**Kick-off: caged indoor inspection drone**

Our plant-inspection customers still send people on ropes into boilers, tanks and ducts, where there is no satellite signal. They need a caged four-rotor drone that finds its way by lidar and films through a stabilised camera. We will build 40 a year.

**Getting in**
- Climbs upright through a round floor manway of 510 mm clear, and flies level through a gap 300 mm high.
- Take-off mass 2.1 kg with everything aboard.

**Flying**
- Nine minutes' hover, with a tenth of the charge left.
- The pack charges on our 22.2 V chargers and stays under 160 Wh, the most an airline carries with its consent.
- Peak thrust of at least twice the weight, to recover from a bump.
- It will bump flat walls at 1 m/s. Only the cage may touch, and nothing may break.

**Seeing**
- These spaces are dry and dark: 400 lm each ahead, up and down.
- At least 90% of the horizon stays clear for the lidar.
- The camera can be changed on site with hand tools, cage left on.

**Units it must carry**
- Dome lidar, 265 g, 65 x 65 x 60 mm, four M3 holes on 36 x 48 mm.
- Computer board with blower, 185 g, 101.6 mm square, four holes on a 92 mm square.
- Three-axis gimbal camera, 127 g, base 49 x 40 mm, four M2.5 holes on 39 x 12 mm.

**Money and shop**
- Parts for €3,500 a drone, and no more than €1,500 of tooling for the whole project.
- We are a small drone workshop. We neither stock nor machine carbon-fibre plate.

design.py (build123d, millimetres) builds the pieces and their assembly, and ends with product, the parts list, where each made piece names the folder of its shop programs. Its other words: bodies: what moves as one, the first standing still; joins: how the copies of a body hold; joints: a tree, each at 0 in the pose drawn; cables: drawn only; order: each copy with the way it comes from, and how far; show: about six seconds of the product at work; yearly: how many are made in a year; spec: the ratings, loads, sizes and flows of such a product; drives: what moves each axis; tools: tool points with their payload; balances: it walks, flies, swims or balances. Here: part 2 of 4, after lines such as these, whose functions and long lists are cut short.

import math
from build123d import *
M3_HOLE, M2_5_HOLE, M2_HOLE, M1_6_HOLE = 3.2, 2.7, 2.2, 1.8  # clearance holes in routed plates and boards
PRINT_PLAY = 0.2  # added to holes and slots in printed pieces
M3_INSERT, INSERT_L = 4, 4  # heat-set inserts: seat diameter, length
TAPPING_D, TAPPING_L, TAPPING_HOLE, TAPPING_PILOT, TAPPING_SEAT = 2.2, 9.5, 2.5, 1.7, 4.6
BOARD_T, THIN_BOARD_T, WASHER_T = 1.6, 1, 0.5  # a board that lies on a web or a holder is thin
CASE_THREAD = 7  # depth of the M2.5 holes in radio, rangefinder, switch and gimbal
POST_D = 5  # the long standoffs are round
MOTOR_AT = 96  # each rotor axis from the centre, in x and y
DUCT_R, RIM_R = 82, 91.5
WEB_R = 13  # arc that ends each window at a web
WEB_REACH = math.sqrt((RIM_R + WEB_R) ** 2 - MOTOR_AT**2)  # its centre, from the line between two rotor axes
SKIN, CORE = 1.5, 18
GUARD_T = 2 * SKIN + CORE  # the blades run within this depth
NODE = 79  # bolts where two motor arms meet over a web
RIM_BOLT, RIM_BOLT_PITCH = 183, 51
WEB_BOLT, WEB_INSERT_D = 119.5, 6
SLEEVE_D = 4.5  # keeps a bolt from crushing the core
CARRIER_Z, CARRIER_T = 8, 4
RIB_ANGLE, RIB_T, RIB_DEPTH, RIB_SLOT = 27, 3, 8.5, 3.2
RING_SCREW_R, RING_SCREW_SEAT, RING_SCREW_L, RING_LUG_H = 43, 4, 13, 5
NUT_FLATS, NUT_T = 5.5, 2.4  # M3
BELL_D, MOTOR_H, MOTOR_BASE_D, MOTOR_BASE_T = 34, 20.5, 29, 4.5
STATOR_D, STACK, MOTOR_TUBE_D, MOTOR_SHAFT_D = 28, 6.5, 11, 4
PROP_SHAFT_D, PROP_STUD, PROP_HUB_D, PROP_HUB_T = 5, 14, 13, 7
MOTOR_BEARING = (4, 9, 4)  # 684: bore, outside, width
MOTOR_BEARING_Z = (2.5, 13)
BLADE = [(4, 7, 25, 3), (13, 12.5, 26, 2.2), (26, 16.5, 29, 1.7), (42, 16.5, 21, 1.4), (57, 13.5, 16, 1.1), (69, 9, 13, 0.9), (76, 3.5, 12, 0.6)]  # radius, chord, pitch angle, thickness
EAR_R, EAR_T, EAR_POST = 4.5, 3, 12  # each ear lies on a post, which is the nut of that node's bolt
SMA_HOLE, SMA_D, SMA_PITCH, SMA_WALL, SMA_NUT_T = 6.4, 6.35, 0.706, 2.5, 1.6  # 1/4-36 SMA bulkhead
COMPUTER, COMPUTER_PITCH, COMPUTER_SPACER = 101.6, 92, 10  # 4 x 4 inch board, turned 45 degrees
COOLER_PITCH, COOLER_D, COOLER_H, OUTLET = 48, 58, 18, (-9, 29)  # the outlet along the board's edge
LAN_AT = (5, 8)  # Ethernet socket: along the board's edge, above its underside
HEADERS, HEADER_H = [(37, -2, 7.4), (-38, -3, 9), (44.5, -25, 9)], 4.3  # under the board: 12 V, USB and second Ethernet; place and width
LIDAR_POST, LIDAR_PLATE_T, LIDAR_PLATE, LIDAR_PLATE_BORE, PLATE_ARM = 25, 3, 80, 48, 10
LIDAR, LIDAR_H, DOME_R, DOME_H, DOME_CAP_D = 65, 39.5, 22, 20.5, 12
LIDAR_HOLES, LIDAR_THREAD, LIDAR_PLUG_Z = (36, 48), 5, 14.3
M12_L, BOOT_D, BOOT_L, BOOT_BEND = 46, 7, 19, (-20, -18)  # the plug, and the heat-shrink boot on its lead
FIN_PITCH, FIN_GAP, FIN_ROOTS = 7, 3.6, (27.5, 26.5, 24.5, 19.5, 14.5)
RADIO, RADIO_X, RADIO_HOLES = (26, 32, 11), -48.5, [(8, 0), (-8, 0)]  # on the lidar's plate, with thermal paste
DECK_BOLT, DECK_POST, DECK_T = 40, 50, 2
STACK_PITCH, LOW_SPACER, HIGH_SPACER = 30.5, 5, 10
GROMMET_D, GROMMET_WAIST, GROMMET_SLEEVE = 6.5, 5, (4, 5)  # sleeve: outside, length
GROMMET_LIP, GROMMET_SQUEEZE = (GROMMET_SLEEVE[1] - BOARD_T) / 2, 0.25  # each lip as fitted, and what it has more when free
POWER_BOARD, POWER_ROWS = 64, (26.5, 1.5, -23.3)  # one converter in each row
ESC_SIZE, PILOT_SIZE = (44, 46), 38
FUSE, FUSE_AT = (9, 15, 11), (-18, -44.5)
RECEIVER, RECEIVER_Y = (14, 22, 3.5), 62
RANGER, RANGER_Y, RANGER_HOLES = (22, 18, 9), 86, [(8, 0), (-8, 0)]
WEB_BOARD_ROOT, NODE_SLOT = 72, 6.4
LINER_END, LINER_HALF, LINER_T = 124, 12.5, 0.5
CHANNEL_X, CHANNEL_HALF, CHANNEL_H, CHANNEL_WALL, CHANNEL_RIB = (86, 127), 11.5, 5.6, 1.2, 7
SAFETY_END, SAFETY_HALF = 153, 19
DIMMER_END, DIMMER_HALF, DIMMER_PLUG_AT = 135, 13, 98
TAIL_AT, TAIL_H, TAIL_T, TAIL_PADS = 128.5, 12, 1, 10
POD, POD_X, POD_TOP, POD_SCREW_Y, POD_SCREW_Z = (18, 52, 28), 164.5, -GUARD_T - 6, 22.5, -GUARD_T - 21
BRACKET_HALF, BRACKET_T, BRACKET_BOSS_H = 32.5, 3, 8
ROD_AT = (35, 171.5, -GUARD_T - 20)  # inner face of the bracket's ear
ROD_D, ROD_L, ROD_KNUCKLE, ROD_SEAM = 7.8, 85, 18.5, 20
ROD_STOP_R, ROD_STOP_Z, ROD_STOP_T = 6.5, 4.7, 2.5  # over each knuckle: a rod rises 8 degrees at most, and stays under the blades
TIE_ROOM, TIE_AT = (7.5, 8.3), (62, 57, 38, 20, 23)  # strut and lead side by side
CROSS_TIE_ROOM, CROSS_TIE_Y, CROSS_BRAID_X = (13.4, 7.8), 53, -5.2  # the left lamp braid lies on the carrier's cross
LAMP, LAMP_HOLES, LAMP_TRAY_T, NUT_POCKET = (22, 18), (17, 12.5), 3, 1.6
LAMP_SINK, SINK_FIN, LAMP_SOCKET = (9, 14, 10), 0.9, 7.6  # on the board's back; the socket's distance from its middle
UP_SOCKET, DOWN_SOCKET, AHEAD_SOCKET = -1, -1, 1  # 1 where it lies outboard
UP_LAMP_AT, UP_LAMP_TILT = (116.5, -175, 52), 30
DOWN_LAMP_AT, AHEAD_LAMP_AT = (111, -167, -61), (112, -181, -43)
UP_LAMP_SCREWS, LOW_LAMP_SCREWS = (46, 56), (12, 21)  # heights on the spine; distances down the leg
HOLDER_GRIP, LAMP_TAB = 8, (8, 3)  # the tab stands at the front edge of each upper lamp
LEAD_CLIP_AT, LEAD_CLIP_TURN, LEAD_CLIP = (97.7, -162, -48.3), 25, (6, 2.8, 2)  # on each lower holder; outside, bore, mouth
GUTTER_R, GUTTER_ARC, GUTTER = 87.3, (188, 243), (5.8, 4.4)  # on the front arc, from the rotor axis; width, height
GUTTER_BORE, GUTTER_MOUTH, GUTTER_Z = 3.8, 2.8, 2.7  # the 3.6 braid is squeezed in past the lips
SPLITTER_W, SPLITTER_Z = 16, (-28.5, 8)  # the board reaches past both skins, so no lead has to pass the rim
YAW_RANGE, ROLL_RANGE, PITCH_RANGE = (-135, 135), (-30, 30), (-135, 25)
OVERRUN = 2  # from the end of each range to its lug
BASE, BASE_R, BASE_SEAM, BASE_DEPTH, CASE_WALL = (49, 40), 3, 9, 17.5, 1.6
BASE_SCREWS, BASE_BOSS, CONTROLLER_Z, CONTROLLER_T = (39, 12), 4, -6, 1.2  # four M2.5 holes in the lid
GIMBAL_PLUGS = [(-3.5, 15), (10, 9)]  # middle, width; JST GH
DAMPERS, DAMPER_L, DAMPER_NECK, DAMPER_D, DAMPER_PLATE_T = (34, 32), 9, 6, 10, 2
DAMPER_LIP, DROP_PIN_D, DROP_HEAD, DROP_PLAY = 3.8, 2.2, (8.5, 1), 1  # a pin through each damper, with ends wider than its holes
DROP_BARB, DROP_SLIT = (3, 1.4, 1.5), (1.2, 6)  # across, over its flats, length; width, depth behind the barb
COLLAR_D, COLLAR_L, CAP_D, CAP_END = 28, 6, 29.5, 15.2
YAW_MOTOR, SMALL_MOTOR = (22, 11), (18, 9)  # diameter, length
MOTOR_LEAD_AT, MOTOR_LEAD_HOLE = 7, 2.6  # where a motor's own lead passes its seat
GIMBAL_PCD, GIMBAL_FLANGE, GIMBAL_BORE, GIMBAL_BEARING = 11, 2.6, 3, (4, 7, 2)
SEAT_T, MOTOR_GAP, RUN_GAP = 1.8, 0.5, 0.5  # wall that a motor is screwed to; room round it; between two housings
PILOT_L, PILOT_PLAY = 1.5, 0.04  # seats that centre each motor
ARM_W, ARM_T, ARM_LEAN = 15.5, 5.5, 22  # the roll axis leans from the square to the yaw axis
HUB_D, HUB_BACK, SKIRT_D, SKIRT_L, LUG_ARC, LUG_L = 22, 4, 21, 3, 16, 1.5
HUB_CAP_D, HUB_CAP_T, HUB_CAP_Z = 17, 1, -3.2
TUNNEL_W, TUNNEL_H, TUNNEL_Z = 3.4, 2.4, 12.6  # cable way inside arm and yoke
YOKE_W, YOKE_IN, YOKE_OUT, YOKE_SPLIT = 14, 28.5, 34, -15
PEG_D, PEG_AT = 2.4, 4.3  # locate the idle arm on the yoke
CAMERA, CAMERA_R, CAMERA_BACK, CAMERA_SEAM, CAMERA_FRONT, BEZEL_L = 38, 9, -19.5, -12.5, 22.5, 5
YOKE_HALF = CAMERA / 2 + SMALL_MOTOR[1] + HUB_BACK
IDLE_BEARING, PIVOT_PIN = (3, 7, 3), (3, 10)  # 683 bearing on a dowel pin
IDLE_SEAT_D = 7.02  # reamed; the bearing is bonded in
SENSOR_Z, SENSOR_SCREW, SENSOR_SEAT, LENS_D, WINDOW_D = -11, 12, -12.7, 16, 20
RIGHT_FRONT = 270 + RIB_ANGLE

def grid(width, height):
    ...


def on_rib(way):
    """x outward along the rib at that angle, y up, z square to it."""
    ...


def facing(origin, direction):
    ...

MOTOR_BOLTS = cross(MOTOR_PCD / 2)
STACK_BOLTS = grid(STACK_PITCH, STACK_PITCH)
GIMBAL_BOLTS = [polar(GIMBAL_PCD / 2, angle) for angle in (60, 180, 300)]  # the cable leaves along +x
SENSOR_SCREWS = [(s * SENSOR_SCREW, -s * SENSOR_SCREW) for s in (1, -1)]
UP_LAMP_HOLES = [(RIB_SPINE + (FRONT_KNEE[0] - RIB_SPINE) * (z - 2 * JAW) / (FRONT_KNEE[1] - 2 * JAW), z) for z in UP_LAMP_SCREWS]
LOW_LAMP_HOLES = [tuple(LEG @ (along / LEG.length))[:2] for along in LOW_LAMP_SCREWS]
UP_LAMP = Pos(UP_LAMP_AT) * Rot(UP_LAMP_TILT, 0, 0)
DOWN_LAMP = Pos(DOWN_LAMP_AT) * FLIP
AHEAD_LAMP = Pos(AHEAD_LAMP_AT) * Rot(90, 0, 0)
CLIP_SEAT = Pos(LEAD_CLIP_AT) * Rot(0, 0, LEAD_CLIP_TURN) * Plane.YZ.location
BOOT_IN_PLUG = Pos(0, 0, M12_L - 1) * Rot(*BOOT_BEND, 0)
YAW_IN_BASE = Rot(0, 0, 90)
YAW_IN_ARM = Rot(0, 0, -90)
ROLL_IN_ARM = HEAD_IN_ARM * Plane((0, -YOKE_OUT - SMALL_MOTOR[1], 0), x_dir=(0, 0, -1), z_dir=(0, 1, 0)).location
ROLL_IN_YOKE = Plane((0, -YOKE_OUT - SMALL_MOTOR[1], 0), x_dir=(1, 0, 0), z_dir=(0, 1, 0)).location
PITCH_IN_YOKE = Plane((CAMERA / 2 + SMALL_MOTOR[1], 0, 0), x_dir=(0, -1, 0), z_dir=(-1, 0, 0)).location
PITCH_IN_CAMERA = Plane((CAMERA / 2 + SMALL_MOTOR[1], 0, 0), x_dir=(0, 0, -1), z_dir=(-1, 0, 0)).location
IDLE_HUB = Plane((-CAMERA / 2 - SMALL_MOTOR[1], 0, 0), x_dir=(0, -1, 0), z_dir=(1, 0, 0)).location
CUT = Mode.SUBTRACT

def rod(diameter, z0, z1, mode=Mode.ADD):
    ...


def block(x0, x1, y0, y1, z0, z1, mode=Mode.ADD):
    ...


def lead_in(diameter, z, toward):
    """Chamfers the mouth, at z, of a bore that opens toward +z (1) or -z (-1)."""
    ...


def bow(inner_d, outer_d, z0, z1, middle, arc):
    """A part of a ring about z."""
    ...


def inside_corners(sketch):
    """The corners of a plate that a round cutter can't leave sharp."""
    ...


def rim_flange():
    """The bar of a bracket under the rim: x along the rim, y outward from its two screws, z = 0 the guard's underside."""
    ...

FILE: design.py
def make_antenna_bracket():
    ear_x, sma_y, sma_z = ROD_AT[0], ROD_AT[1] - RIM_BOLT, ROD_AT[2] + GUARD_T
    floor_z, stop_z, knuckle_x = sma_z - 7.5, sma_z + ROD_STOP_Z, ear_x + SMA_WALL + ROD_KNUCKLE
    with BuildPart() as bracket:
        add(rim_flange())
        block(-ear_x - SMA_WALL, ear_x + SMA_WALL, -4.5, -2.5, floor_z, 0)  # back wall
        block(8 - ear_x, ear_x - 8, -5, 0, floor_z + 4, -BRACKET_BOSS_H, CUT)
        with BuildSketch(Plane.XY.offset(floor_z)) as arch:  # floor that braces both ears
            with Locations((0, -2.5)):
                Rectangle(2 * (ear_x + SMA_WALL), 3.5 - sma_y, align=(Align.CENTER, Align.MAX))
            with Locations((0, -34.5)):
                Circle(30, mode=CUT)
            fillet(arch.vertices().group_by(Axis.Y)[0].filter_by(lambda v: abs(v.X) < ear_x), 4)
        extrude(amount=2)
        for s in (1, -1):
            block(s * ear_x, s * (ear_x + SMA_WALL), sma_y - 6, -2.5, floor_z, stop_z + ROD_STOP_T)
            with Locations(facing((s * ear_x, sma_y, sma_z), (s, 0, 0))):
                rod(SMA_HOLE + PRINT_PLAY, 0, SMA_WALL, CUT)
            block(s * ear_x, s * knuckle_x, sma_y - 3.5, sma_y + 3.5, stop_z, stop_z + ROD_STOP_T)
            with Locations((s * knuckle_x, sma_y)):  # the stop, propped against the rim
                rod(2 * ROD_STOP_R, stop_z, stop_z + ROD_STOP_T)
                rod(5, stop_z, 0)
    return bracket.part


def make_pod_bracket():
    face, screw_z = POD_X + POD[0] / 2 - RIM_BOLT, POD_SCREW_Z + GUARD_T
    with BuildPart() as bracket:
        add(rim_flange())
        for s in (1, -1):
            block(s * (POD_SCREW_Y - 4), s * BRACKET_HALF, face, face + BRACKET_T, screw_z - 6, -BRACKET_T)
            block(s * (POD_SCREW_Y - 4), s * BRACKET_HALF, face, -4.5, -BRACKET_BOSS_H, -BRACKET_T)
            with Locations(facing((s * POD_SCREW_Y, face, screw_z), (0, 1, 0))):
                rod(M2_5_HOLE + PRINT_PLAY, 0, BRACKET_T, CUT)
    return bracket.part


def lamp_tray(side):
    """The frame behind a lamp board, which lies on z = 0 with its socket on that side."""
    with BuildPart() as tray:
        with BuildSketch():
            RectangleRounded(LAMP[0] + 2, LAMP[1] + 1, 1)
            Rectangle(LAMP_SINK[0] + 0.6, LAMP_SINK[1] + 0.6, mode=CUT)
            with Locations((side * (LAMP_SOCKET - 0.4), 0)):
                Rectangle(6.4, 6.4, mode=CUT)
            with GridLocations(*LAMP_HOLES, 2, 2):
                Circle((M2_HOLE + PRINT_PLAY) / 2, mode=CUT)
        extrude(amount=-LAMP_TRAY_T)
        with BuildSketch(Plane.XY.offset(-LAMP_TRAY_T)):  # pockets that hold the nuts
            with GridLocations(*LAMP_HOLES, 2, 2):
                RegularPolygon(2 + PRINT_PLAY / 4, 6, major_radius=False)
        extrude(amount=NUT_POCKET, mode=CUT)
    return tray.part


def holder_pilots(holes):
    with Locations(on_rib(RIGHT_FRONT)):
        with Locations(holes):
            rod(TAPPING_PILOT, -RIB_T / 2, RIB_T / 2 - TAPPING_L - 0.7, CUT)


def make_right_upper_lamp_holder():
    """Drawn about the drone's centre, as it sits on the right front rib. That rib or the corner buffer meets a wall before it."""
    beside = lambda radius: tuple((Rot(0, 0, RIGHT_FRONT) * Pos(radius, RIB_T / 2)).position)[:2]
    cheek = UP_LAMP_AT[0] - LAMP[0] / 2 - 0.3
    with BuildPart() as holder:
        with BuildSketch(Plane.XY.offset(UP_LAMP_SCREWS[0] - 4)):
            Polygon(beside(217), (cheek - 1.5, -191), (cheek, -188.5), (cheek, -166), (cheek - 3, -166), (cheek - 4, -181), beside(209), align=None)
        extrude(amount=UP_LAMP_SCREWS[1] - UP_LAMP_SCREWS[0] + 8)
        with Locations(UP_LAMP):
            add(lamp_tray(UP_SOCKET))
            block(-LAMP[0] / 2 - 1, LAMP[0] / 2 + 1.5, LAMP[1] / 2 + 0.3, LAMP[1] / 2 + 2.3, -LAMP_TRAY_T, 4)  # glare shield
            block(-LAMP_TAB[0] / 2, LAMP_TAB[0] / 2, -LAMP[1] / 2 - LAMP_TAB[1], -LAMP[1] / 2, -LAMP_TRAY_T, 0)
        holder_pilots(UP_LAMP_HOLES)
    return holder.part


def make_right_lower_lamp_holder():
    """Drawn about the drone's centre, as it sits on the right front rib's leg."""
    (r0, z0), (r1, z1) = LOW_LAMP_HOLES
    cheek = DOWN_LAMP_AT[0] - LAMP[0] / 2 - 0.3
    with BuildPart() as holder:
        with BuildSketch(Plane(on_rib(RIGHT_FRONT)).offset(-RIB_T / 2)):
            with Locations(((r0 + r1) / 2, (z0 + z1) / 2)):
                SlotCenterToCenter(math.hypot(r0 - r1, z0 - z1), 7, rotation=math.degrees(math.atan2(z0 - z1, r0 - r1)))
        extrude(amount=-HOLDER_GRIP)
        block(cheek - 4, cheek, AHEAD_LAMP_AT[1], DOWN_LAMP_AT[1] + LAMP[1] / 2 + 1.5, DOWN_LAMP_AT[2], DOWN_LAMP_AT[2] + 10)
        block(cheek - 4, cheek + 1, AHEAD_LAMP_AT[1], AHEAD_LAMP_AT[1] + LAMP_TRAY_T, DOWN_LAMP_AT[2], AHEAD_LAMP_AT[2] + LAMP[1] / 2)
        block(cheek, DOWN_LAMP_AT[0] + LAMP[0] / 2 + 1, AHEAD_LAMP_AT[1], AHEAD_LAMP_AT[1] + 4.7, DOWN_LAMP_AT[2], AHEAD_LAMP_AT[2] - LAMP[1] / 2 - 0.3)
        for lamp, side in ((DOWN_LAMP, DOWN_SOCKET), (AHEAD_LAMP, AHEAD_SOCKET)):
            with Locations(lamp):
                add(lamp_tray(side))
                block(-LAMP[0] / 2 - 0.3, LAMP[0] / 2 + 0.3, -LAMP[1] / 2 - 0.3, LAMP[1] / 2 + 0.3, 0, 10, CUT)
        with BuildSketch(Plane(CLIP_SEAT)):  # clip for the forward lamp's lead, open to the rear
            Circle(LEAD_CLIP[0] / 2)
            Rectangle(LEAD_CLIP[0], LEAD_CLIP[0], align=(Align.CENTER, Align.MAX))
            Circle(LEAD_CLIP[1] / 2, mode=CUT)
            Rectangle(LEAD_CLIP[0], LEAD_CLIP[2], align=(Align.MIN, Align.CENTER), mode=CUT)
        extrude(amount=1.5, both=True)
        holder_pilots(LOW_LAMP_HOLES)
    return holder.part


def make_left_upper_lamp_holder():
    with BuildPart() as holder:
        add(mirror(make_right_upper_lamp_holder(), Plane.YZ, mode=Mode.PRIVATE))
    return holder.part


def make_left_lower_lamp_holder():
    with BuildPart() as holder:
        add(mirror(make_right_lower_lamp_holder(), Plane.YZ, mode=Mode.PRIVATE))
    return holder.part


def make_lead_channel():
    """Holds the leads up under a web; z = 0 is the guard's underside"""
    with BuildPart() as channel:
        block(*CHANNEL_X, -CHANNEL_HALF, CHANNEL_HALF, -CHANNEL_H, 0)
        block(*CHANNEL_X, CHANNEL_WALL - CHANNEL_HALF, CHANNEL_HALF - CHANNEL_WALL, CHANNEL_WALL - CHANNEL_H, 0, CUT)
        block(WEB_BOLT - CHANNEL_RIB / 2, CHANNEL_X[1], -CHANNEL_RIB / 2, CHANNEL_RIB / 2, -CHANNEL_H, 0)
        with BuildSketch():  # a nose in the window's round end keeps it from turning
            with Locations((MOTOR_AT + WEB_REACH, 0)):
                Circle(WEB_R - 2 * PRINT_PLAY)
            Rectangle(2 * CHANNEL_X[1], CHANNEL_RIB, mode=Mode.INTERSECT)
        extrude(amount=3)
        with Locations((WEB_BOLT, 0)):
            rod(M3_HOLE + PRINT_PLAY, -CHANNEL_H, 0, CUT)
    return channel.part


def make_lead_gutter():
    """Bonded on a front arc, it grips the lamps' braid from the web to the splitter."""
    with BuildPart() as gutter:
        with BuildSketch(Plane.XZ) as section:
            with Locations((GUTTER_R, 0)):
                Rectangle(*GUTTER, align=(Align.CENTER, Align.MIN))
            chamfer(section.vertices().group_by(Axis.Y)[-1], 0.6)
            with Locations((GUTTER_R, GUTTER_Z)):
                Circle(GUTTER_BORE / 2, mode=CUT)
                Rectangle(GUTTER_MOUTH, GUTTER[1], align=(Align.CENTER, Align.MIN), mode=CUT)
        revolve(axis=Axis.Z, revolution_arc=GUTTER_ARC[1] - GUTTER_ARC[0])
    return gutter.part


def web_seat():
    """A fork round the node's spacer and one screw hole: with that screw out, the piece slides off its web."""
    with BuildSketch(mode=Mode.PRIVATE) as seat:
        with Locations((WEB_BOARD_ROOT, 0)):
            SlotCenterToCenter(2 * (NODE - WEB_BOARD_ROOT), NODE_SLOT)
        with Locations((WEB_BOLT, 0)):
            Circle(M3_HOLE / 2)
    return seat.sketch


def make_board_liner():
    with BuildPart() as liner:
        with BuildSketch():
            with Locations(((WEB_BOARD_ROOT + LINER_END) / 2, 0)):
                RectangleRounded(LINER_END - WEB_BOARD_ROOT, 2 * LINER_HALF, 1)
            add(web_seat(), mode=CUT)
        extrude(amount=LINER_T)
    return liner.part


# Circuit boards, bare
def make_safety_board():
    """Its waist follows the right web; the node's spacer keeps it from turning."""
    with BuildPart() as board:
        with BuildSketch():
            with Locations(((WEB_BOARD_ROOT + SAFETY_END) / 2, 0)):
                Rectangle(SAFETY_END - WEB_BOARD_ROOT, 2 * SAFETY_HALF)
            with Locations((MOTOR_AT, MOTOR_AT), (MOTOR_AT, -MOTOR_AT)):
                Circle(DUCT_R + 0.2, mode=CUT)
            add(web_seat(), mode=CUT)
        extrude(amount=THIN_BOARD_T)
    return board.part


def make_dimmer_board():
    """Lies on the rear web, with x running aft."""
    with BuildPart() as board:
        with BuildSketch():
            with Locations(((WEB_BOARD_ROOT + DIMMER_END) / 2, 0)):
                RectangleRounded(DIMMER_END - WEB_BOARD_ROOT, 2 * DIMMER_HALF, 1)
            add(web_seat(), mode=CUT)
        extrude(amount=THIN_BOARD_T)
    return board.part


def make_tail_light_board():
    """Stands on the dimmer board; its two soldered wire links are left off"""
    with BuildPart() as board:
        with BuildSketch():
            Rectangle(2 * DIMMER_HALF, TAIL_H, align=(Align.CENTER, Align.MIN))
        extrude(amount=TAIL_T)
    return board.part


def make_lamp_board():
    """Six LEDs at 93 mA, 1.6 W and about 250 lm in all; vias take their heat to a sink on the back."""
    with BuildPart() as board:
        with BuildSketch():
            RectangleRounded(*LAMP, 1)
            with GridLocations(*LAMP_HOLES, 2, 2):
                Circle(M2_HOLE / 2, mode=CUT)
        extrude(amount=THIN_BOARD_T)
    return board.part


def make_lamp_splitter():
    """Four sockets in parallel, for a side's braid and its three lamps; y is the height. Its face is bare where it is bonded to the rim."""
    with BuildPart() as board:
        with BuildSketch():
            with Locations((0, sum(SPLITTER_Z) / 2)):
                RectangleRounded(SPLITTER_W, SPLITTER_Z[1] - SPLITTER_Z[0], 1)
        extrude(amount=THIN_BOARD_T)
    return board.part


def make_power_board():
    """Fuses and converters under the speed controller"""
    with BuildPart() as board:
        with BuildSketch():
            RectangleRounded(POWER_BOARD, POWER_BOARD, 3)
            with Locations(STACK_BOLTS):
                Circle(M3_HOLE / 2, mode=CUT)
        extrude(amount=BOARD_T)
    return board.part


# Gimbal camera, and the plate that it is screwed to
def make_damper_plate():
    with BuildPart() as plate:
        with BuildSketch() as plan:
            RectangleRounded(BASE[0] - 3, DAMPERS[1] - 8, 2)
            with GridLocations(DAMPERS[0], 0, 2, 1):
                SlotCenterToCenter(DAMPERS[1], 2 * DAMPER_NECK - 1, rotation=90)
            fillet([v for v in inside_corners(plan) if abs(v.X) < DAMPERS[0] / 2], 3)
            RectangleRounded(22, 14, 3, mode=CUT)
            with GridLocations(*DAMPERS, 2, 2):
                Circle(DAMPER_NECK / 2, mode=CUT)
            with GridLocations(*BASE_SCREWS, 2, 2):
                Circle(M2_5_HOLE / 2, mode=CUT)
        extrude(amount=DAMPER_PLATE_T)
    return plate.part


def motor_holes(z0, z1):
    """Three screws and the cable's way in a wall that a gimbal motor bears on."""
    rod(GIMBAL_BORE + 1, z0, z1, CUT)
    with Locations(GIMBAL_BOLTS):
        rod(M1_6_HOLE + PRINT_PLAY, z0, z1, CUT)


def lead_hole():
    with Locations((MOTOR_LEAD_AT, 0)):
        rod(MOTOR_LEAD_HOLE, -SEAT_T, 0, CUT)


def cap_seat():
    rod(HUB_CAP_D - 1.6, HUB_CAP_Z, -SEAT_T, CUT)
    rod(HUB_CAP_D + PRINT_PLAY, -HUB_BACK, HUB_CAP_Z, CUT)


def motor_cup(lug_at, travel):
    """Hollows a hub for a roll or pitch motor. The rim is cut back where the skirt's lug runs."""
    rim = SMALL_MOTOR[1] - SKIRT_L - RUN_GAP
    rod(SMALL_MOTOR[0] + PILOT_PLAY, 0, PILOT_L, CUT)
    rod(SMALL_MOTOR[0] + 2 * MOTOR_GAP, PILOT_L, rim, CUT)
    lead_in(SMALL_MOTOR[0] + 2 * MOTOR_GAP, rim, 1)
    motor_holes(-SEAT_T, 0)
    lead_hole()
    cap_seat()
    add(bow(SMALL_MOTOR[0], HUB_D + 1, rim - LUG_L, rim, lug_at, travel + LUG_ARC + 2 * OVERRUN), mode=CUT)


def motor_skirt(lug_at):
    """The ring that covers a roll or pitch rotor, with its stop lug."""
    length, bore = SMALL_MOTOR[1], SMALL_MOTOR[0] + 2 * MOTOR_GAP
    rod(SKIRT_D, length - SKIRT_L, length + 0.5)
    rod(SMALL_MOTOR[0] + PILOT_PLAY, length - SKIRT_L, length, CUT)
    add(bow(bore, SKIRT_D, length - SKIRT_L - LUG_L, length - SKIRT_L, lug_at, LUG_ARC))


def make_gimbal_base():
    lug = 180 - YAW_RANGE[1] - OVERRUN
    with BuildPart() as base:
        with BuildSketch():
            RectangleRounded(*BASE, BASE_R)
        extrude(amount=-BASE_SEAM)
        fillet(base.edges().group_by(Axis.Z)[-1], 1)
        with BuildSketch(Plane.XY.offset(-SEAT_T)):
            RectangleRounded(BASE[0] - 2 * CASE_WALL, BASE[1] - 2 * CASE_WALL, BASE_R - CASE_WALL)
        extrude(amount=-BASE_SEAM, mode=CUT)
        with GridLocations(*BASE_SCREWS, 2, 2):
            rod(7.4, CONTROLLER_Z, -SEAT_T)
        for x, width in GIMBAL_PLUGS:
            block(x - width / 2 - 0.3, x + width / 2 + 0.3, BASE[1] / 2 - CASE_WALL, BASE[1] / 2, CONTROLLER_Z - 0.3, -SEAT_T + 0.2, CUT)
        rod(COLLAR_D, 0, COLLAR_L)
        rod(YAW_MOTOR[0] + PILOT_PLAY, 0, PILOT_L, CUT)
        rod(YAW_MOTOR[0] + 2 * MOTOR_GAP, PILOT_L, COLLAR_L, CUT)
        lead_in(YAW_MOTOR[0] + 2 * MOTOR_GAP, COLLAR_L, 1)
        add(bow(YAW_MOTOR[0] + 2 * MOTOR_GAP, COLLAR_D - 2, COLLAR_L, COLLAR_L + RUN_GAP + LUG_L, 90, lug))
        with Locations(YAW_IN_BASE):
            motor_holes(-SEAT_T, 0)
            lead_hole()
    return base.part


def make_gimbal_lid():
    """Aluminium: it is the heat sink of the video encoder and the motor drivers."""
    seam, inner = -BASE_SEAM - PRINT_PLAY, (BASE[0] - 2 * CASE_WALL - 2 * PRINT_PLAY, BASE[1] - 2 * CASE_WALL - 2 * PRINT_PLAY)
    with BuildPart() as lid:
        with BuildSketch(Plane.XY.offset(-BASE_DEPTH)):
            RectangleRounded(*BASE, BASE_R)
        extrude(amount=BASE_DEPTH + seam)
        fillet(lid.edges().group_by(Axis.Z)[0], 1)
        with BuildSketch(Plane.XY.offset(seam)):  # spigot
            RectangleRounded(*inner, BASE_R - CASE_WALL)
        extrude(amount=1.4)
        chamfer(lid.edges().group_by(Axis.Z)[-1], 0.3)
        with BuildSketch(Plane.XY.offset(CASE_WALL - BASE_DEPTH)):
            RectangleRounded(BASE[0] - 2 * CASE_WALL, BASE[1] - 2 * CASE_WALL, BASE_R - CASE_WALL)
        extrude(amount=BASE_DEPTH + seam - CASE_WALL - 1, mode=CUT)
        with BuildSketch(Plane.XY.offset(seam - 1)):
            RectangleRounded(inner[0] - 2, inner[1] - 2, 0.5)
        extrude(amount=3, mode=CUT)
        with GridLocations(*BASE_SCREWS, 2, 2):
            rod(5.6, -BASE_DEPTH - BASE_BOSS, CONTROLLER_Z - CONTROLLER_T)
            rod(2.5, -BASE_DEPTH - BASE_BOSS, CASE_THREAD - BASE_DEPTH - BASE_BOSS, CUT)
        with GridLocations(0, 22, 1, 2):  # ribs that lie on the chips
            block(-12, 12, -2.5, 2.5, -BASE_DEPTH, CONTROLLER_Z - CONTROLLER_T - 1)
    return lid.part


def arm_corners(depth, z):
    """Where a line that deep under the leg's back meets the height z, and the hub's middle; as (y, z)."""
    hub = (ROLL_IN_ARM * Pos(0, 0, depth - HUB_BACK)).position
    return (hub.Y + (hub.Z - z) * math.tan(math.radians(ARM_LEAN)), z), (hub.Y, hub.Z)

def make_gimbal_arm():
    rim, face, bore = COLLAR_L + RUN_GAP, YAW_MOTOR[1], YAW_MOTOR[0] + 2 * MOTOR_GAP
    root = CAP_END - ARM_T - 0.5
    inner, outer, tunnel = arm_corners(ARM_T, CAP_END), arm_corners(0, root), arm_corners(2, TUNNEL_Z)
    with BuildPart() as arm:
        with BuildSketch(Plane.YZ) as side:
            Polygon((0, root), (0, CAP_END), *inner, *outer[::-1], align=None)
            for corner, radius in ((inner[0], 3), (outer[0], 8)):
                fillet(side.vertices().sort_by_distance(corner)[0], radius)
        extrude(amount=ARM_W / 2, both=True)
        fillet(arm.edges().filter_by(lambda e: abs(e.center().X) > ARM_W / 2 - 0.01 and e.center().Y < -1 and e.center().Z < outer[1][1] - 1), 1)
        with BuildSketch(Plane.XZ):  # cap over the yaw motor
            Polygon((0, rim), (CAP_D / 2, rim), (CAP_D / 2, CAP_END - 0.6), (CAP_D / 2 - 0.6, CAP_END), (0, CAP_END), align=None)
        revolve(axis=Axis.Z)
        rod(bore, rim, face, CUT)
        lead_in(bore, rim, -1)
        add(bow(bore - 1, COLLAR_D - 1.2, rim, rim + LUG_L + RUN_GAP, 90, 180 + YAW_RANGE[1] + OVERRUN), mode=CUT)
        with Locations(YAW_IN_ARM):
            rod(GIMBAL_BORE + 1, face, TUNNEL_Z + TUNNEL_H / 2, CUT)
            with Locations(GIMBAL_BOLTS):
                rod(M1_6_HOLE + PRINT_PLAY, face, CAP_END, CUT)
                rod(3.6, face + SEAT_T, CAP_END, CUT)
        with Locations(ROLL_IN_ARM):
            rod(HUB_D, -HUB_BACK, SMALL_MOTOR[1] - SKIRT_L - RUN_GAP)
            motor_cup(0, ROLL_RANGE[1] - ROLL_RANGE[0])
        with BuildSketch(Plane.YZ):  # cable way
            with BuildLine():
                FilletPolyline((0, TUNNEL_Z), tunnel[0], tuple((ROLL_IN_ARM * Pos(6, 0, 2 - HUB_BACK)).position)[1:], radius=5)
                offset(amount=TUNNEL_H / 2)
            make_face()
        extrude(amount=TUNNEL_W / 2, both=True, mode=CUT)
        block(-TUNNEL_W / 2, TUNNEL_W / 2, -bore / 2 + 1, 0, face, TUNNEL_Z, CUT)
    return arm.part


def yoke_plan():
    """Half of the yoke, from its back to the hub."""
    with BuildSketch() as plan:
        Polygon((0, -YOKE_OUT), (YOKE_HALF - 14.5, -YOKE_OUT), (YOKE_HALF, 14.5 - YOKE_OUT), (YOKE_HALF, 0), (YOKE_HALF - 6, 0), (YOKE_HALF - 6, 11 - YOKE_IN), (YOKE_HALF - 17, -YOKE_IN), (0, -YOKE_IN), align=None)
        fillet(plan.vertices().filter_by(lambda v: v.X > 1 and v.Y < -1), 3)
    return plan.sketch


def make_gimbal_yoke():
    middle, face = -(YOKE_IN + YOKE_OUT) / 2, SMALL_MOTOR[1]
    with BuildPart() as yoke:
        extrude(yoke_plan(), YOKE_W / 2, both=True)
        block(YOKE_SPLIT, 0, -YOKE_OUT, -YOKE_IN, -YOKE_W / 2, YOKE_W / 2)
        with Locations(ROLL_IN_YOKE):
            rod(SKIRT_D, face, face + YOKE_OUT - YOKE_IN)
            motor_skirt(90)
            rod(GIMBAL_BORE + 1, face, face + 4, CUT)
            with Locations(GIMBAL_BOLTS):
                rod(M1_6_HOLE + PRINT_PLAY, face, face + SEAT_T, CUT)
                rod(3.6, face + SEAT_T, face + YOKE_OUT - YOKE_IN, CUT)
        with Locations(PITCH_IN_YOKE):
            rod(HUB_D, -HUB_BACK, face - SKIRT_L - RUN_GAP)
        chamfer(yoke.faces().sort_by(Axis.X)[-1].edges().filter_by(GeomType.CIRCLE), 0.5)
        with Locations(PITCH_IN_YOKE):
            motor_cup(0, PITCH_RANGE[1] - PITCH_RANGE[0])
        with BuildSketch():  # cable way
            with BuildLine():
                FilletPolyline((0, middle), (YOKE_HALF - 15.5, middle), (YOKE_HALF - 2, middle + 13.5), (YOKE_HALF - 2, -8), radius=5)
                offset(amount=TUNNEL_H / 2)
            make_face()
        extrude(amount=TUNNEL_W / 2, both=True, mode=CUT)
        with Locations(facing((YOKE_SPLIT, middle, 0), (1, 0, 0))):  # screw for the idle arm
            rod(TAPPING_D, 0, 6.7, CUT)
        with BuildSketch(Plane.YZ.offset(YOKE_SPLIT)):  # a hole and a slot for its pegs
            with Locations((middle, PEG_AT)):
                Circle((PEG_D + PRINT_PLAY) / 2)
            with Locations((middle, -PEG_AT)):
                SlotCenterToCenter(0.8, PEG_D + PRINT_PLAY, rotation=90)
        extrude(amount=3, mode=CUT)
    return yoke.part


def make_idle_arm():
    middle, seat = -(YOKE_IN + YOKE_OUT) / 2, YOKE_SPLIT - 3.5
    inner = SMALL_MOTOR[1] - 1
    with BuildPart() as arm:
        extrude(mirror(yoke_plan(), Plane.YZ, mode=Mode.PRIVATE), YOKE_W / 2, both=True)
        block(YOKE_SPLIT, 0, -YOKE_OUT, 0, -YOKE_W, YOKE_W, CUT)
        with Locations(IDLE_HUB):
            rod(HUB_D, -HUB_BACK, inner)
        chamfer(arm.faces().sort_by(Axis.X)[0].edges().filter_by(GeomType.CIRCLE), 0.5)
        with Locations(IDLE_HUB):
            cap_seat()
            rod(HUB_D - 2 * CASE_WALL, -SEAT_T, inner - IDLE_BEARING[2] - 1.5, CUT)
            rod(IDLE_SEAT_D, inner - IDLE_BEARING[2], inner, CUT)
            lead_in(IDLE_SEAT_D, inner, 1)
            rod(IDLE_BEARING[1] - 1.4, 0, inner, CUT)
        block(-YOKE_HALF, seat, -YOKE_OUT - 1, middle + TAPPING_SEAT / 2, -TAPPING_SEAT / 2, TAPPING_SEAT / 2, CUT)
        with Locations(facing((seat, middle, 0), (1, 0, 0))):
            rod(TAPPING_HOLE, 0, 4, CUT)
        with Locations([facing((YOKE_SPLIT, middle, s * PEG_AT), (1, 0, 0)) for s in (1, -1)]):
            rod(PEG_D, 0, 2.5)
        chamfer(arm.edges().filter_by(GeomType.CIRCLE).group_by(Axis.X)[-1], 0.4)
    return arm.part


def make_hub_cap():
    with BuildPart() as cap:
        rod(HUB_CAP_D, -HUB_CAP_T, 0)
        chamfer(cap.edges().group_by(Axis.Z)[0], 0.2)
    return cap.part


def camera_section(inset, z):
    with BuildSketch(Plane.XY.offset(z)) as section:
        RectangleRounded(CAMERA - 2 * inset, CAMERA - 2 * inset, CAMERA_R - inset)
    return section.sketch


def make_camera_shell():
    length, face = CAMERA_FRONT - BEZEL_L - CAMERA_SEAM, SMALL_MOTOR[1]
    with BuildPart() as shell:
        extrude(camera_section(0, CAMERA_SEAM), length)
        extrude(camera_section(SEAT_T, CAMERA_SEAM), length, mode=CUT)
        for x, y in SENSOR_SCREWS:
            with Locations((x * 1.07, y * 1.07)):
                rod(7.2, SENSOR_Z + BOARD_T, -2)
            with Locations((x, y)):
                rod(TAPPING_D, SENSOR_Z, 0, CUT)
        with Locations(PITCH_IN_CAMERA):
            motor_skirt(90 + sum(PITCH_RANGE) / 2)
            motor_holes(face, face + SEAT_T)
            rod(6.2, face + CAMERA - 6, face + CAMERA - 1)  # boss for the pivot pin
            rod(PIVOT_PIN[0] + 0.1, face + CAMERA - 5, face + CAMERA, CUT)
            lead_in(PIVOT_PIN[0] + 0.1, face + CAMERA, 1)
            with Locations(GIMBAL_BOLTS):  # the driver reaches the rotor's screws through the far wall
                rod(3.8, face + CAMERA - 3, face + CAMERA + 1, CUT)
        with BuildSketch(Plane.YZ.offset(CAMERA / 2)):  # memory card slot; the socket behind it is left off
            with Locations((4.5, 14)):
                SlotOverall(11, 1.8)
        extrude(amount=-SEAT_T - 0.5, mode=CUT)
    return shell.part


def make_camera_back():
    depth = CAMERA_SEAM - PRINT_PLAY - CAMERA_BACK
    with BuildPart() as room:
        extrude(camera_section(SEAT_T, CAMERA_BACK + SEAT_T), depth - SEAT_T - 0.8)
        fillet(room.edges().group_by(Axis.Z)[0], 4)
        extrude(camera_section(SEAT_T + 1.2, CAMERA_SEAM - 1.5), 4)
    with BuildPart() as back:
        extrude(camera_section(0, CAMERA_BACK), depth)
        fillet(back.edges().group_by(Axis.Z)[0], 6)
        extrude(camera_section(SEAT_T + PRINT_PLAY, CAMERA_SEAM - PRINT_PLAY), 1.4)  # spigot
        chamfer(back.edges().group_by(Axis.Z)[-1], 0.3)
        add(room.part, mode=CUT)
        with Locations(SENSOR_SCREWS):
            rod(6.6, CAMERA_BACK + 2.5, SENSOR_Z)
            rod(TAPPING_HOLE, CAMERA_BACK, SENSOR_Z, CUT)
            rod(TAPPING_SEAT, CAMERA_BACK, SENSOR_SEAT, CUT)
        with Locations(facing((CAMERA / 2 - 3, CAMERA / 2 - 11, CAMERA_BACK + 3), (1, 0.3, -0.6))):  # microphone
            block(-1.8, 1.8, -0.5, 0.5, -3, 4, CUT)
    return back.part


def make_camera_bezel():
    seam = CAMERA_FRONT - BEZEL_L
    with BuildPart() as bezel:
        extrude(camera_section(0, seam), BEZEL_L)
        chamfer(bezel.edges().group_by(Axis.Z)[-1], 0.5)
        chamfer(bezel.edges().group_by(Axis.Z)[0], 0.3)
        extrude(camera_section(SEAT_T + 0.1, seam), -2)  # spigot
        chamfer(bezel.edges().group_by(Axis.Z)[0], 0.3)
        extrude(camera_section(SEAT_T + 1.2, seam - 2), 3, mode=CUT)
        with BuildSketch(Plane.XZ):  # lens hood and the window's seat
            Polygon((0, seam), (LENS_D / 2 + 0.7, seam), (LENS_D / 2 + 0.7, seam + 2.2), (WINDOW_D / 2 + 0.1, seam + 2.2), (WINDOW_D / 2 + 0.1, seam + 3.4), (WINDOW_D / 2 + 4, CAMERA_FRONT), (0, CAMERA_FRONT), align=None)
        revolve(axis=Axis.Z, mode=CUT)
    return bezel.part


# Standard parts
def screw(d, length, head_d, head_h, rounding, key):
    with BuildPart() as part:
        rod(head_d, 0, head_h)
        fillet(part.edges().group_by(Axis.Z)[-1], rounding)
        rod(d, -length, 0)
        with BuildSketch(Plane.XY.offset(head_h)):
            if key:
                RegularPolygon(key / 2, 6, major_radius=False)
            else:  # cross recess
                Rectangle(d, d / 4)
                Rectangle(d / 4, d)
        extrude(amount=-0.55 * head_h, mode=CUT)
    return part.part


def button_screw(length):
    return screw(3, length, 5.7, 1.65, 1.35, 2)


def pan_screw(length):
    return screw(3, length, 5.6, 2.4, 1.2, 0)


def nut(d, flats, height, collar=0):
    with BuildPart() as part:
        with BuildSketch():
            RegularPolygon(flats / 2, 6, major_radius=False)
        extrude(amount=height)
        if collar:
            rod(0.93 * flats, height, height + collar)
        rod(d, 0, height + collar, CUT)
    return part.part


def sleeve(outer_d, bore, z0, z1):
    with BuildPart() as part:
        rod(outer_d, z0, z1)
        rod(bore, z0, z1, CUT)
    return part.part


def outer_ring(bore, outside, width):
    return sleeve(outside, bore + 0.36 * (outside - bore), 0, width)


def inner_ring(bore, outside, width):
    return sleeve(bore + 0.32 * (outside - bore), bore, 0, width)


def make_frame_bolt():
    """A cap head, as no pan head is stocked so long"""
    return screw(3, 40, 5.5, 3, 0.3, 2.5)


def make_long_screw():
    return pan_screw(25)


def make_short_screw():
    return button_screw(8)


def make_foot_screw():
    return button_screw(12)


def make_stack_screw():
    return button_screw(35)


def make_motor_screw():
    return screw(3, 8, 5.5, 3, 0.3, 2.5)


def make_nylon_screw():
    return pan_screw(10)


def make_lamp_screw():
    return screw(2, 6, 4, 1.6, 0.8, 0)


def make_unit_screw():
    return screw(2.5, 6, 4.5, 2.5, 0.25, 2)


def make_case_screw():
    return screw(2.5, 8, 4.5, 2.5, 0.25, 2)


def make_gimbal_screw():
    return screw(1.6, 4, 3.2, 1.3, 0.6, 0)


def pointed_screw(length):
    with BuildPart() as part:
        add(screw(TAPPING_D, length - 1.8, 4.2, 1.8, 0.7, 0))
        with Locations((0, 0, 0.9 - length)):
            Cone(0.2, TAPPING_D / 2, 1.8)
    return part.part


def make_tapping_screw():
    return pointed_screw(TAPPING_L)


def make_ring_screw():
    return pointed_screw(RING_SCREW_L)


def make_lock_nut():
    return nut(3, NUT_FLATS, NUT_T, 1.6)


def make_toe_nut():
    return nut(3, NUT_FLATS, NUT_T)


def make_washer():
    return sleeve(7, M3_HOLE, 0, WASHER_T)


def make_lamp_nut():
    return nut(2, 4, 1.6)


def make_propeller_nut():
    return nut(PROP_SHAFT_D, 8, 4.7, 1.5)


def make_insert():
    return sleeve(M3_INSERT, 3, -INSERT_L, 0)


def make_core_sleeve():
    return sleeve(SLEEVE_D, M3_HOLE, 0, CORE)


def make_web_insert():
    """Bonded in flush with the underside, so that the lead channel is clamped on its end."""
    return sleeve(WEB_INSERT_D, 3, 0, GUARD_T)


def make_carrier_spacer():
    return sleeve(6, M3_HOLE, 0, CARRIER_Z)


def make_low_spacer():
    return sleeve(6, M3_HOLE, 0, LOW_SPACER)


def make_high_spacer():
    return sleeve(6, M3_HOLE, 0, HIGH_SPACER)


def standoff(length):
    return nut(3, 5.5, length)


def make_stack_standoff():
    """Clamps deck, power board and speed controller, below the flight controller's grommets."""
    return standoff(LOW_SPACER)


def make_lidar_standoff():
    return sleeve(POST_D, 3, 0, LIDAR_POST)


def make_ear_standoff():
    return standoff(EAR_POST)


def make_deck_standoff():
    return sleeve(POST_D, 3, 0, DECK_POST)


def make_pivot_pin():
    with BuildPart() as pin:
        rod(PIVOT_PIN[0], 0, PIVOT_PIN[1])
        chamfer(pin.edges().filter_by(GeomType.CIRCLE), 0.3)
    return pin.part


def make_idle_bearing_outer():
    return outer_ring(*IDLE_BEARING)


def make_idle_bearing_inner():
    return inner_ring(*IDLE_BEARING)


def closed_tie(width, height):
    """Round what runs along x, from y = 0 and z = 0, with its head on top."""
    with BuildPart() as tie:
        with BuildSketch(Plane.YZ):
            with Locations((width / 2, height / 2)):
                RectangleRounded(width + 2, height + 2, 1.1)
                Rectangle(width, height, mode=CUT)
        extrude(amount=1.25, both=True)
        block(-2.3, 2.3, -0.5, 4, height + 0.5, height + 3.5)
    return tie.part


def make_cable_tie():
    return closed_tie(*TIE_ROOM)


def make_cross_tie():
    return closed_tie(*CROSS_TIE_ROOM)


# Rotors; the motor's mounting face is z = 0
def wound_stator(outer_d, bore, z0, z1, overhang, teeth):
    """Steel teeth from z0 to z1, and coils that stand out on both sides."""
    with BuildPart() as stator:
        rod(outer_d, z0, z1)
        rod(0.92 * outer_d, z0 - overhang, z1 + overhang)
        rod(bore, z0 - overhang, z1 + overhang, CUT)
        with PolarLocations(0.5 * outer_d, teeth):
            block(-0.17 * outer_d, 1, -0.02 * outer_d, 0.02 * outer_d, z0 - overhang, z1 + overhang, CUT)
    return stator.part


def make_motor_base():
    with BuildPart() as base:
        with BuildSketch():
            Circle(MOTOR_BASE_D / 2)
            with PolarLocations(MOTOR_BASE_D / 2, 4, 45):
                Circle(5, mode=CUT)
        extrude(amount=MOTOR_BASE_T)
        rod(MOTOR_TUBE_D, 0, MOTOR_BEARING_Z[1] + MOTOR_BEARING[2])
        rod(MOTOR_BEARING[1] - 1.2, 0, MOTOR_H, CUT)
        rod(MOTOR_BEARING[1], 0, MOTOR_BEARING_Z[0] + MOTOR_BEARING[2], CUT)
        rod(MOTOR_BEARING[1], MOTOR_BEARING_Z[1], MOTOR_H, CUT)
        with Locations(MOTOR_BOLTS):
            rod(3, 0, MOTOR_BASE_T, CUT)
    return base.part


def make_motor_stator():
    return wound_stator(STATOR_D, MOTOR_TUBE_D, 8, 8 + STACK, 2.5, 12)


def make_motor_bell():
    with BuildPart() as bell:
        rod(BELL_D, MOTOR_BASE_T + 0.5, MOTOR_H - 1)
        chamfer(bell.edges().group_by(Axis.Z)[-1], 0.8)
        rod(BELL_D - 2, MOTOR_BASE_T, MOTOR_H - 2.5, CUT)
        with PolarLocations(STATOR_D / 2 + 0.25, 14):  # magnets
            block(0, 1.9, -2.4, 2.4, 7.5, 8.5 + STACK)
        with BuildSketch(Plane.XY.offset(MOTOR_H)):  # air windows
            with PolarLocations(10.7, 6, 30):
                RectangleRounded(6.5, 6, 1.2)
        extrude(amount=-2.5, mode=CUT)
        rod(PROP_HUB_D, MOTOR_H - 2.5, MOTOR_H)
        rod(MOTOR_SHAFT_D + 1.4, MOTOR_BEARING_Z[1] + MOTOR_BEARING[2], MOTOR_H)
        rod(MOTOR_SHAFT_D, MOTOR_BEARING_Z[0], MOTOR_H)
        rod(PROP_SHAFT_D, MOTOR_H, MOTOR_H + PROP_STUD)
        rod(2.5, MOTOR_BEARING_Z[0], MOTOR_BEARING_Z[0] + 4, CUT)
    return bell.part


def make_shaft_screw():
    return screw(2.5, 4, 5.4, 1.8, 0.4, 2)


def make_motor_bearing_outer():
    return outer_ring(*MOTOR_BEARING)


def make_motor_bearing_inner():
    return inner_ring(*MOTOR_BEARING)


def make_clockwise_propeller():
    """Turns clockwise from above and lifts toward +z."""
    with BuildPart() as blade:
        for radius, chord, angle, thickness in BLADE:
            with BuildSketch(Plane.YZ.offset(radius)):
                with Locations((0, PROP_HUB_T / 2 - 0.4)):
                    Ellipse(chord / 2, thickness / 2, rotation=-angle)
        loft()
    with BuildPart() as prop:
        rod(PROP_HUB_D, 0, PROP_HUB_T)
        with PolarLocations(0, 3):
            add(blade.part)
        rod(PROP_SHAFT_D + 0.05, 0, PROP_HUB_T, CUT)
    return prop.part


def make_anticlockwise_propeller():
    with BuildPart() as prop:
        add(mirror(make_clockwise_propeller(), Plane.XZ, mode=Mode.PRIVATE))
    return prop.part


# Gimbal motors, from the base's face at z = 0 to the rotor's
def gimbal_motor_base(diameter, length):
    bore, outside, width = GIMBAL_BEARING
    with BuildPart() as base:
        rod(diameter, 0, GIMBAL_FLANGE)
        rod(outside + 1.2, 0, length - GIMBAL_FLANGE - 0.2)
        rod(outside - 0.8, 0, length, CUT)
        rod(outside, 0, 0.5 + width, CUT)
        rod(outside, length - GIMBAL_FLANGE - 0.2 - width, length, CUT)
        with Locations(GIMBAL_BOLTS):
            rod(1.6, 0, GIMBAL_FLANGE, CUT)
    return base.part


def gimbal_motor_stator(diameter, length):
    return wound_stator(diameter - 3.5, GIMBAL_BEARING[1] + 1.2, GIMBAL_FLANGE + 0.8, length - GIMBAL_FLANGE - 0.3, 0.1, 9)


def gimbal_motor_rotor(diameter, length):
    with BuildPart() as rotor:
        rod(diameter, GIMBAL_FLANGE + 0.3, length)
        rod(diameter - 3.2, GIMBAL_FLANGE, length - GIMBAL_FLANGE, CUT)  # inside the magnet ring
        rod(GIMBAL_BEARING[0], 0.5, length)
        rod(GIMBAL_BORE, 0, length, CUT)
        with Locations(GIMBAL_BOLTS):
            rod(1.6, length - GIMBAL_FLANGE, length, CUT)
    return rotor.part


def make_yaw_motor_base():
    return gimbal_motor_base(*YAW_MOTOR)


def make_yaw_motor_stator():
    return gimbal_motor_stator(*YAW_MOTOR)


def make_yaw_motor_rotor():
    return gimbal_motor_rotor(*YAW_MOTOR)


def make_yaw_motor_encoder():
    return sleeve(YAW_MOTOR[0] - 4, GIMBAL_BEARING[1] + 1.2, GIMBAL_FLANGE + 0.2, GIMBAL_FLANGE + 0.6)


def make_head_motor_base():
    return gimbal_motor_base(*SMALL_MOTOR)


def make_head_motor_stator():
    return gimbal_motor_stator(*SMALL_MOTOR)


def make_head_motor_rotor():
    return gimbal_motor_rotor(*SMALL_MOTOR)


def make_head_motor_encoder():
    return sleeve(SMALL_MOTOR[0] - 4, GIMBAL_BEARING[1] + 1.2, GIMBAL_FLANGE + 0.2, GIMBAL_FLANGE + 0.6)


def gimbal_bearing():
    """Both rings as one, which stays with the stator"""
    bore, outside, width = GIMBAL_BEARING
    return sleeve(outside, bore + 0.04, 0, width)


def make_yaw_motor_bearing():
    return gimbal_bearing()


def make_head_motor_bearing():
    return gimbal_bearing()


def make_gimbal_controller():
    """Three motor drivers and the video encoder, with two sockets at its upper edge"""
    with BuildPart() as unit:
        with BuildSketch(Plane.XY.offset(CONTROLLER_Z)):
            RectangleRounded(BASE[0] - 4, BASE[1] - 4, 2)
            Circle(3, mode=CUT)
            with GridLocations(*BASE_SCREWS, 2, 2):
                Circle(M2_5_HOLE / 2, mode=CUT)
        extrude(amount=-CONTROLLER_T)
        with GridLocations(9, 22, 3, 2):
            block(-3, 3, -3, 3, CONTROLLER_Z - CONTROLLER_T - 1, CONTROLLER_Z - CONTROLLER_T)
        for x, width in GIMBAL_PLUGS:
            block(x - width / 2, x + width / 2, BASE[1] / 2 - 7, BASE[1] / 2 - 2, CONTROLLER_Z, -SEAT_T - 0.2)
            block(x - width / 2 + 1, x + width / 2 - 1, BASE[1] / 2 - 6, BASE[1] / 2 - 2, CONTROLLER_Z + 0.8, -SEAT_T - 1, CUT)
    return unit.part


def signal_plug(width):
    """JST GH; it enters its socket toward -z."""
    with BuildPart() as plug:
        block(0.99 - width / 2, width / 2 - 0.99, -1.2, 1.2, -4, 0)
        block(-width / 2, width / 2, -2, 2, 0, 3.5)
    return plug.part


def make_wide_plug():
    return signal_plug(GIMBAL_PLUGS[0][1])


def make_narrow_plug():
    return signal_plug(GIMBAL_PLUGS[1][1])


def make_supply_plug():
    """JST XH"""
    return signal_plug(HEADERS[0][2])


def make_damper():
    """A hollow silicone ball with a neck and a lip at each end; z = 0 is its middle."""
    half, neck, lip = DAMPER_L / 2, DAMPER_NECK / 2, DAMPER_NECK / 2 + 1.2
    with BuildPart() as damper:
        with BuildSketch(Plane.XZ):
            with BuildLine():
                for s in (1, -1):
                    Polyline((lip, s * half), (neck, s * half), (neck, s * (half + 2)), (lip, s * (half + 2)), (neck - 0.2, s * (half + DAMPER_LIP)), (1.6, s * (half + DAMPER_LIP)), (1.6, s * (half - 1)))
                ThreePointArc((lip, half), (DAMPER_D / 2, 0), (lip, -half))
                ThreePointArc((1.6, half - 1), (DAMPER_D / 2 - 1.4, 0), (1.6, 1 - half))
            make_face()
        revolve(axis=Axis.Z)
    return damper.part


def make_damper_pin():
    """From under its head; the slit barb has two flats, so that it closes to the lock ring's bore and snaps through."""
    barb = -DAMPER_L - 2 * DAMPER_LIP - DROP_PLAY - DROP_HEAD[1]
    across, flats, length = DROP_BARB
    with BuildPart() as pin:
        with Locations((0, 0, barb - length / 2)):
            Cone(DROP_PIN_D / 2 - 0.2, across / 2, length)
        block(-across, across, -flats / 2, flats / 2, barb - length, barb, Mode.INTERSECT)
        rod(DROP_PIN_D, barb, 0)
        rod(DROP_HEAD[0], 0, DROP_HEAD[1])
        block(-DROP_SLIT[0] / 2, DROP_SLIT[0] / 2, -across, across, barb - length, barb + DROP_SLIT[1], CUT)
    return pin.part


def make_damper_lock_ring():
    return sleeve(DROP_HEAD[0], DROP_PIN_D + 0.1, -DROP_HEAD[1], 0)


def make_camera_module():
    """Image sensor and inertial sensor on one board, with its lens"""
    with BuildPart() as module:
        with BuildSketch(Plane.XY.offset(SENSOR_Z)):
            RectangleRounded(30, 30, 3.5)
            with Locations(SENSOR_SCREWS):
                Circle(TAPPING_HOLE / 2, mode=CUT)
        extrude(amount=BOARD_T)
        block(-8.5, 8.5, -8.5, 8.5, SENSOR_Z + BOARD_T, -2)
        rod(LENS_D - 4, -2, 9)
        rod(LENS_D, 9, CAMERA_FRONT - BEZEL_L + 1.5)
    return module.part


def make_camera_window():
    with BuildPart() as window:
        rod(WINDOW_D, 0, 1)
    return window.part


# Lidar, computer and the other bought units
def make_lidar_housing():
    with BuildPart() as gaps:
        for k in range(-4, 5):
            with BuildSketch(Plane.XY.offset(LIDAR_H)):
                with Locations([(s * (FIN_ROOTS[abs(k)] + 15), k * FIN_PITCH) for s in (1, -1)]):
                    SlotOverall(30, FIN_GAP)
            extrude(amount=-12 if abs(k) > 2 else 6 - LIDAR_H)
    with BuildPart() as housing:
        with BuildSketch():
            RectangleRounded(LIDAR, LIDAR, 2)
        extrude(amount=LIDAR_H)
        chamfer(housing.edges().group_by(Axis.Z)[-1], 0.6)
        add(gaps.part, mode=CUT)
        rod(2 * DOME_R + 3, LIDAR_H - 1.5, LIDAR_H, CUT)
        with Locations(grid(*LIDAR_HOLES)):
            rod(3, 0, LIDAR_THREAD, CUT)
        with Locations(facing((0, LIDAR / 2, LIDAR_PLUG_Z), (0, 1, 0))):
            rod(12, 0, 8)
    return housing.part


def make_lidar_dome():
    with BuildPart() as dome:
        with BuildSketch(Plane.XZ):
            with BuildLine():
                Polyline((0, DOME_H), (0, -1.5), (DOME_R + 1, -1.5), (DOME_R + 1, 0.5), (math.sqrt(DOME_R**2 - (DOME_R - DOME_H + 0.5) ** 2), 0.5))
                RadiusArc((0, DOME_H), (math.sqrt(DOME_R**2 - (DOME_R - DOME_H + 0.5) ** 2), 0.5), DOME_R)
            make_face()
        revolve(axis=Axis.Z)
        rod(DOME_CAP_D, DOME_H - 1, DOME_H)
    return dome.part


def make_lidar_plug():
    """M12, from the mouth of its coupling nut, with the boot of its lead."""
    with BuildPart() as plug:
        with BuildSketch(Plane.XZ):
            Polygon((6, 0), (7.3, 0), (7.3, 14), (6.5, 15), (6.5, 38), (4, M12_L), (0, M12_L), (0, 7), (6, 7), align=None)
        revolve(axis=Axis.Z)
        with Locations(BOOT_IN_PLUG):
            rod(BOOT_D, -1, BOOT_L)
    return plug.part


def make_computer_board():
    with BuildPart() as board:
        with BuildSketch():
            RectangleRounded(COMPUTER, COMPUTER, 3)
            with GridLocations(COMPUTER_PITCH, COMPUTER_PITCH, 2, 2):
                Circle(M3_HOLE / 2, mode=CUT)
            with GridLocations(COOLER_PITCH, 0, 2, 1):
                Circle(1, mode=CUT)
        extrude(amount=BOARD_T)
        with BuildSketch():  # memory and drive under the board
            with Locations((0, 20)):
                Rectangle(70, 30)
            with Locations((0, -22)):
                Rectangle(80, 22)
        extrude(amount=-5)
        for x, y, width in HEADERS:
            block(x - width / 2, x + width / 2, y - 2, y + 2, -HEADER_H, 0)
            block(x - width / 2 + 1, x + width / 2 - 1, y - 1.2, y + 1.2, -HEADER_H, 4 - HEADER_H, CUT)
    return board.part


def make_computer_sockets():
    edge, x, z = COMPUTER / 2, *LAN_AT
    with BuildPart() as sockets:
        block(-36, 36, edge - 16, edge - 1, BOARD_T, 5)
        with Locations((-28, 0), (-12, 0), (x, 0), (24, 0)):
            block(-7.5, 7.5, edge - 18, edge, BOARD_T, 15)
        block(x - 5.9, x + 5.9, edge - 12, edge, z - 4, z + 4, CUT)  # RJ45
        block(x - 3.1, x + 3.1, edge - 5.2, edge - 2, z + 4, z + 4.6, CUT)  # catch for the latch, and the way for its lever
        block(x - 1.6, x + 1.6, edge - 2, edge, z + 4, z + 5.2, CUT)
        with Locations([(u, 0, v) for u in (-28, -12, 24) for v in (5, 11.5)]):
            block(-6, 6, edge - 9, edge, -2.2, 2.2, CUT)  # USB
    return sockets.part


def make_computer_cooler():
    """Draws air from above, and blows it through fins to the board's edge."""
    edge, fins = -COMPUTER / 2, 15
    with BuildPart() as cooler:
        rod(COOLER_D, BOARD_T, COOLER_H)
        block(edge, 0, *OUTLET, BOARD_T, COOLER_H)
        rod(36, 8, COOLER_H, CUT)
        block(edge + fins, 0, OUTLET[0] + 1.5, OUTLET[1] - 1.5, 4, COOLER_H - 1.5, CUT)
        rod(18, 4, COOLER_H - 1)
        with GridLocations(COOLER_PITCH, 0, 2, 1):  # its screws
            rod(2, 0, BOARD_T)
            rod(4, -1.5, 0)
        with Locations((0, sum(OUTLET) / 2)):
            with GridLocations(0, 3, 1, 12):
                block(edge, edge + fins, -1, 1, 4, COOLER_H - 1.5, CUT)
    return cooler.part


def make_lan_plug():
    """An angled RJ45 plug; y runs out from the socket's mouth, and the lead leaves along +x."""
    with BuildPart() as plug:
        block(-7, 7, 0, 19, -5, 5)
        fillet(plug.edges().filter_by(Axis.Y), 2)
        block(-5.9, 5.9, -12, 0, -4, 4)
        block(-3, 3, -5, -2, 4, 4.4)  # latch, with its lever under a soft hood
        block(-1.5, 1.5, -2, 2, 4, 5)
        with BuildSketch(Plane.XY.offset(5)):
            with Locations((0, 8)):
                RectangleRounded(6, 13, 2)
        extrude(amount=2.5, taper=20)
    return plug.part


def stack_board(size, chips):
    with BuildPart() as board:
        with BuildSketch():
            RectangleRounded(*size, 3)
            with Locations(STACK_BOLTS):
                Circle((M3_HOLE if size == ESC_SIZE else GROMMET_WAIST) / 2, mode=CUT)
        extrude(amount=BOARD_T)
        for x, y, length, width, height in chips:
            block(x - length / 2, x + length / 2, y - width / 2, y + width / 2, 0, BOARD_T + height)
    return board.part


def make_speed_controller():
    return stack_board(ESC_SIZE, [(s * 16, y, 5, 3.2, 1.2) for s in (1, -1) for y in (-8, -4, 0, 4, 8)] + [(x, y, 5, 5, 1) for x, y in grid(12, 14)] + [(0, 19, 11, 4, 3)])


def make_supply_capacitor():
    """Lies across the speed controller's battery pads, which are at y = 0."""
    with BuildPart() as can:
        with Locations(facing((0, -6, 0.8), (1, 0, 0))):
            rod(10, -10, 10)
        chamfer(can.edges().filter_by(GeomType.CIRCLE), 0.6)
        with GridLocations(10, 0, 2, 1):
            block(-0.5, 0.5, -3, 0, 0.3, 1.3)
    return can.part


def make_flight_controller():
    return stack_board((PILOT_SIZE, PILOT_SIZE), [(0, 0, 14, 14, 1.4), (0, 16, 20, 4, 3), (0, -16, 20, 4, 3), (16, 0, 4, 18, 3), (-15.5, 0, 7, 9, 3.2)])


def make_controller_grommet():
    """Drawn free: standoff and nut squeeze each lip by an eighth."""
    lip = GROMMET_LIP + GROMMET_SQUEEZE
    with BuildPart() as grommet:
        rod(GROMMET_D, -lip, 0)
        rod(GROMMET_WAIST, 0, BOARD_T)
        rod(GROMMET_D, BOARD_T, BOARD_T + lip)
        rod(GROMMET_SLEEVE[0], -lip, BOARD_T + lip, CUT)
    return grommet.part


def make_grommet_sleeve():
    """The stack's nut stops on it."""
    return sleeve(GROMMET_SLEEVE[0], M3_HOLE, -GROMMET_LIP, BOARD_T + GROMMET_LIP)


def cased_unit(size, holes):
    """A small cased module that stands on z = 0, with two M2.5 holes in that face."""
    with BuildPart() as unit:
        with BuildSketch():
            RectangleRounded(*size[:2], 1.5)
        extrude(amount=size[2])
        with Locations(holes):
            rod(2.5, 0, CASE_THREAD, CUT)
    return unit.part


def make_data_radio():
    return cased_unit(RADIO, RADIO_HOLES)


def make_rangefinder():
    with BuildPart() as unit:
        add(cased_unit(RANGER, RANGER_HOLES))
        with GridLocations(9, 0, 2, 1):  # lenses
            rod(7, RANGER[2] - 1, RANGER[2], CUT)
    return unit.part


def make_control_receiver():
    with BuildPart() as unit:
        with BuildSketch():
            Rectangle(*RECEIVER[:2])
        extrude(amount=RECEIVER[2])
    return unit.part


def make_supply_fuse():
    """An in-line holder; the blade fuse pulls out toward -x."""
    with BuildPart() as holder:
        with BuildSketch():
            RectangleRounded(*FUSE[:2], 1)
        extrude(amount=FUSE[2])
        block(-FUSE[0] / 2 - 2.5, 0, -5.5, 5.5, 4, 7.8)
    return holder.part


def make_lamp_heat_sink():
    """Its base lies on z = 0."""
    width, length, height = LAMP_SINK
    with BuildPart() as sink:
        block(-width / 2, width / 2, -length / 2, length / 2, 0, 1.5)
        with GridLocations((width - SINK_FIN) / 3, 0, 4, 1):
            block(-SINK_FIN / 2, SINK_FIN / 2, -length / 2, length / 2, 0, height)
    return sink.part
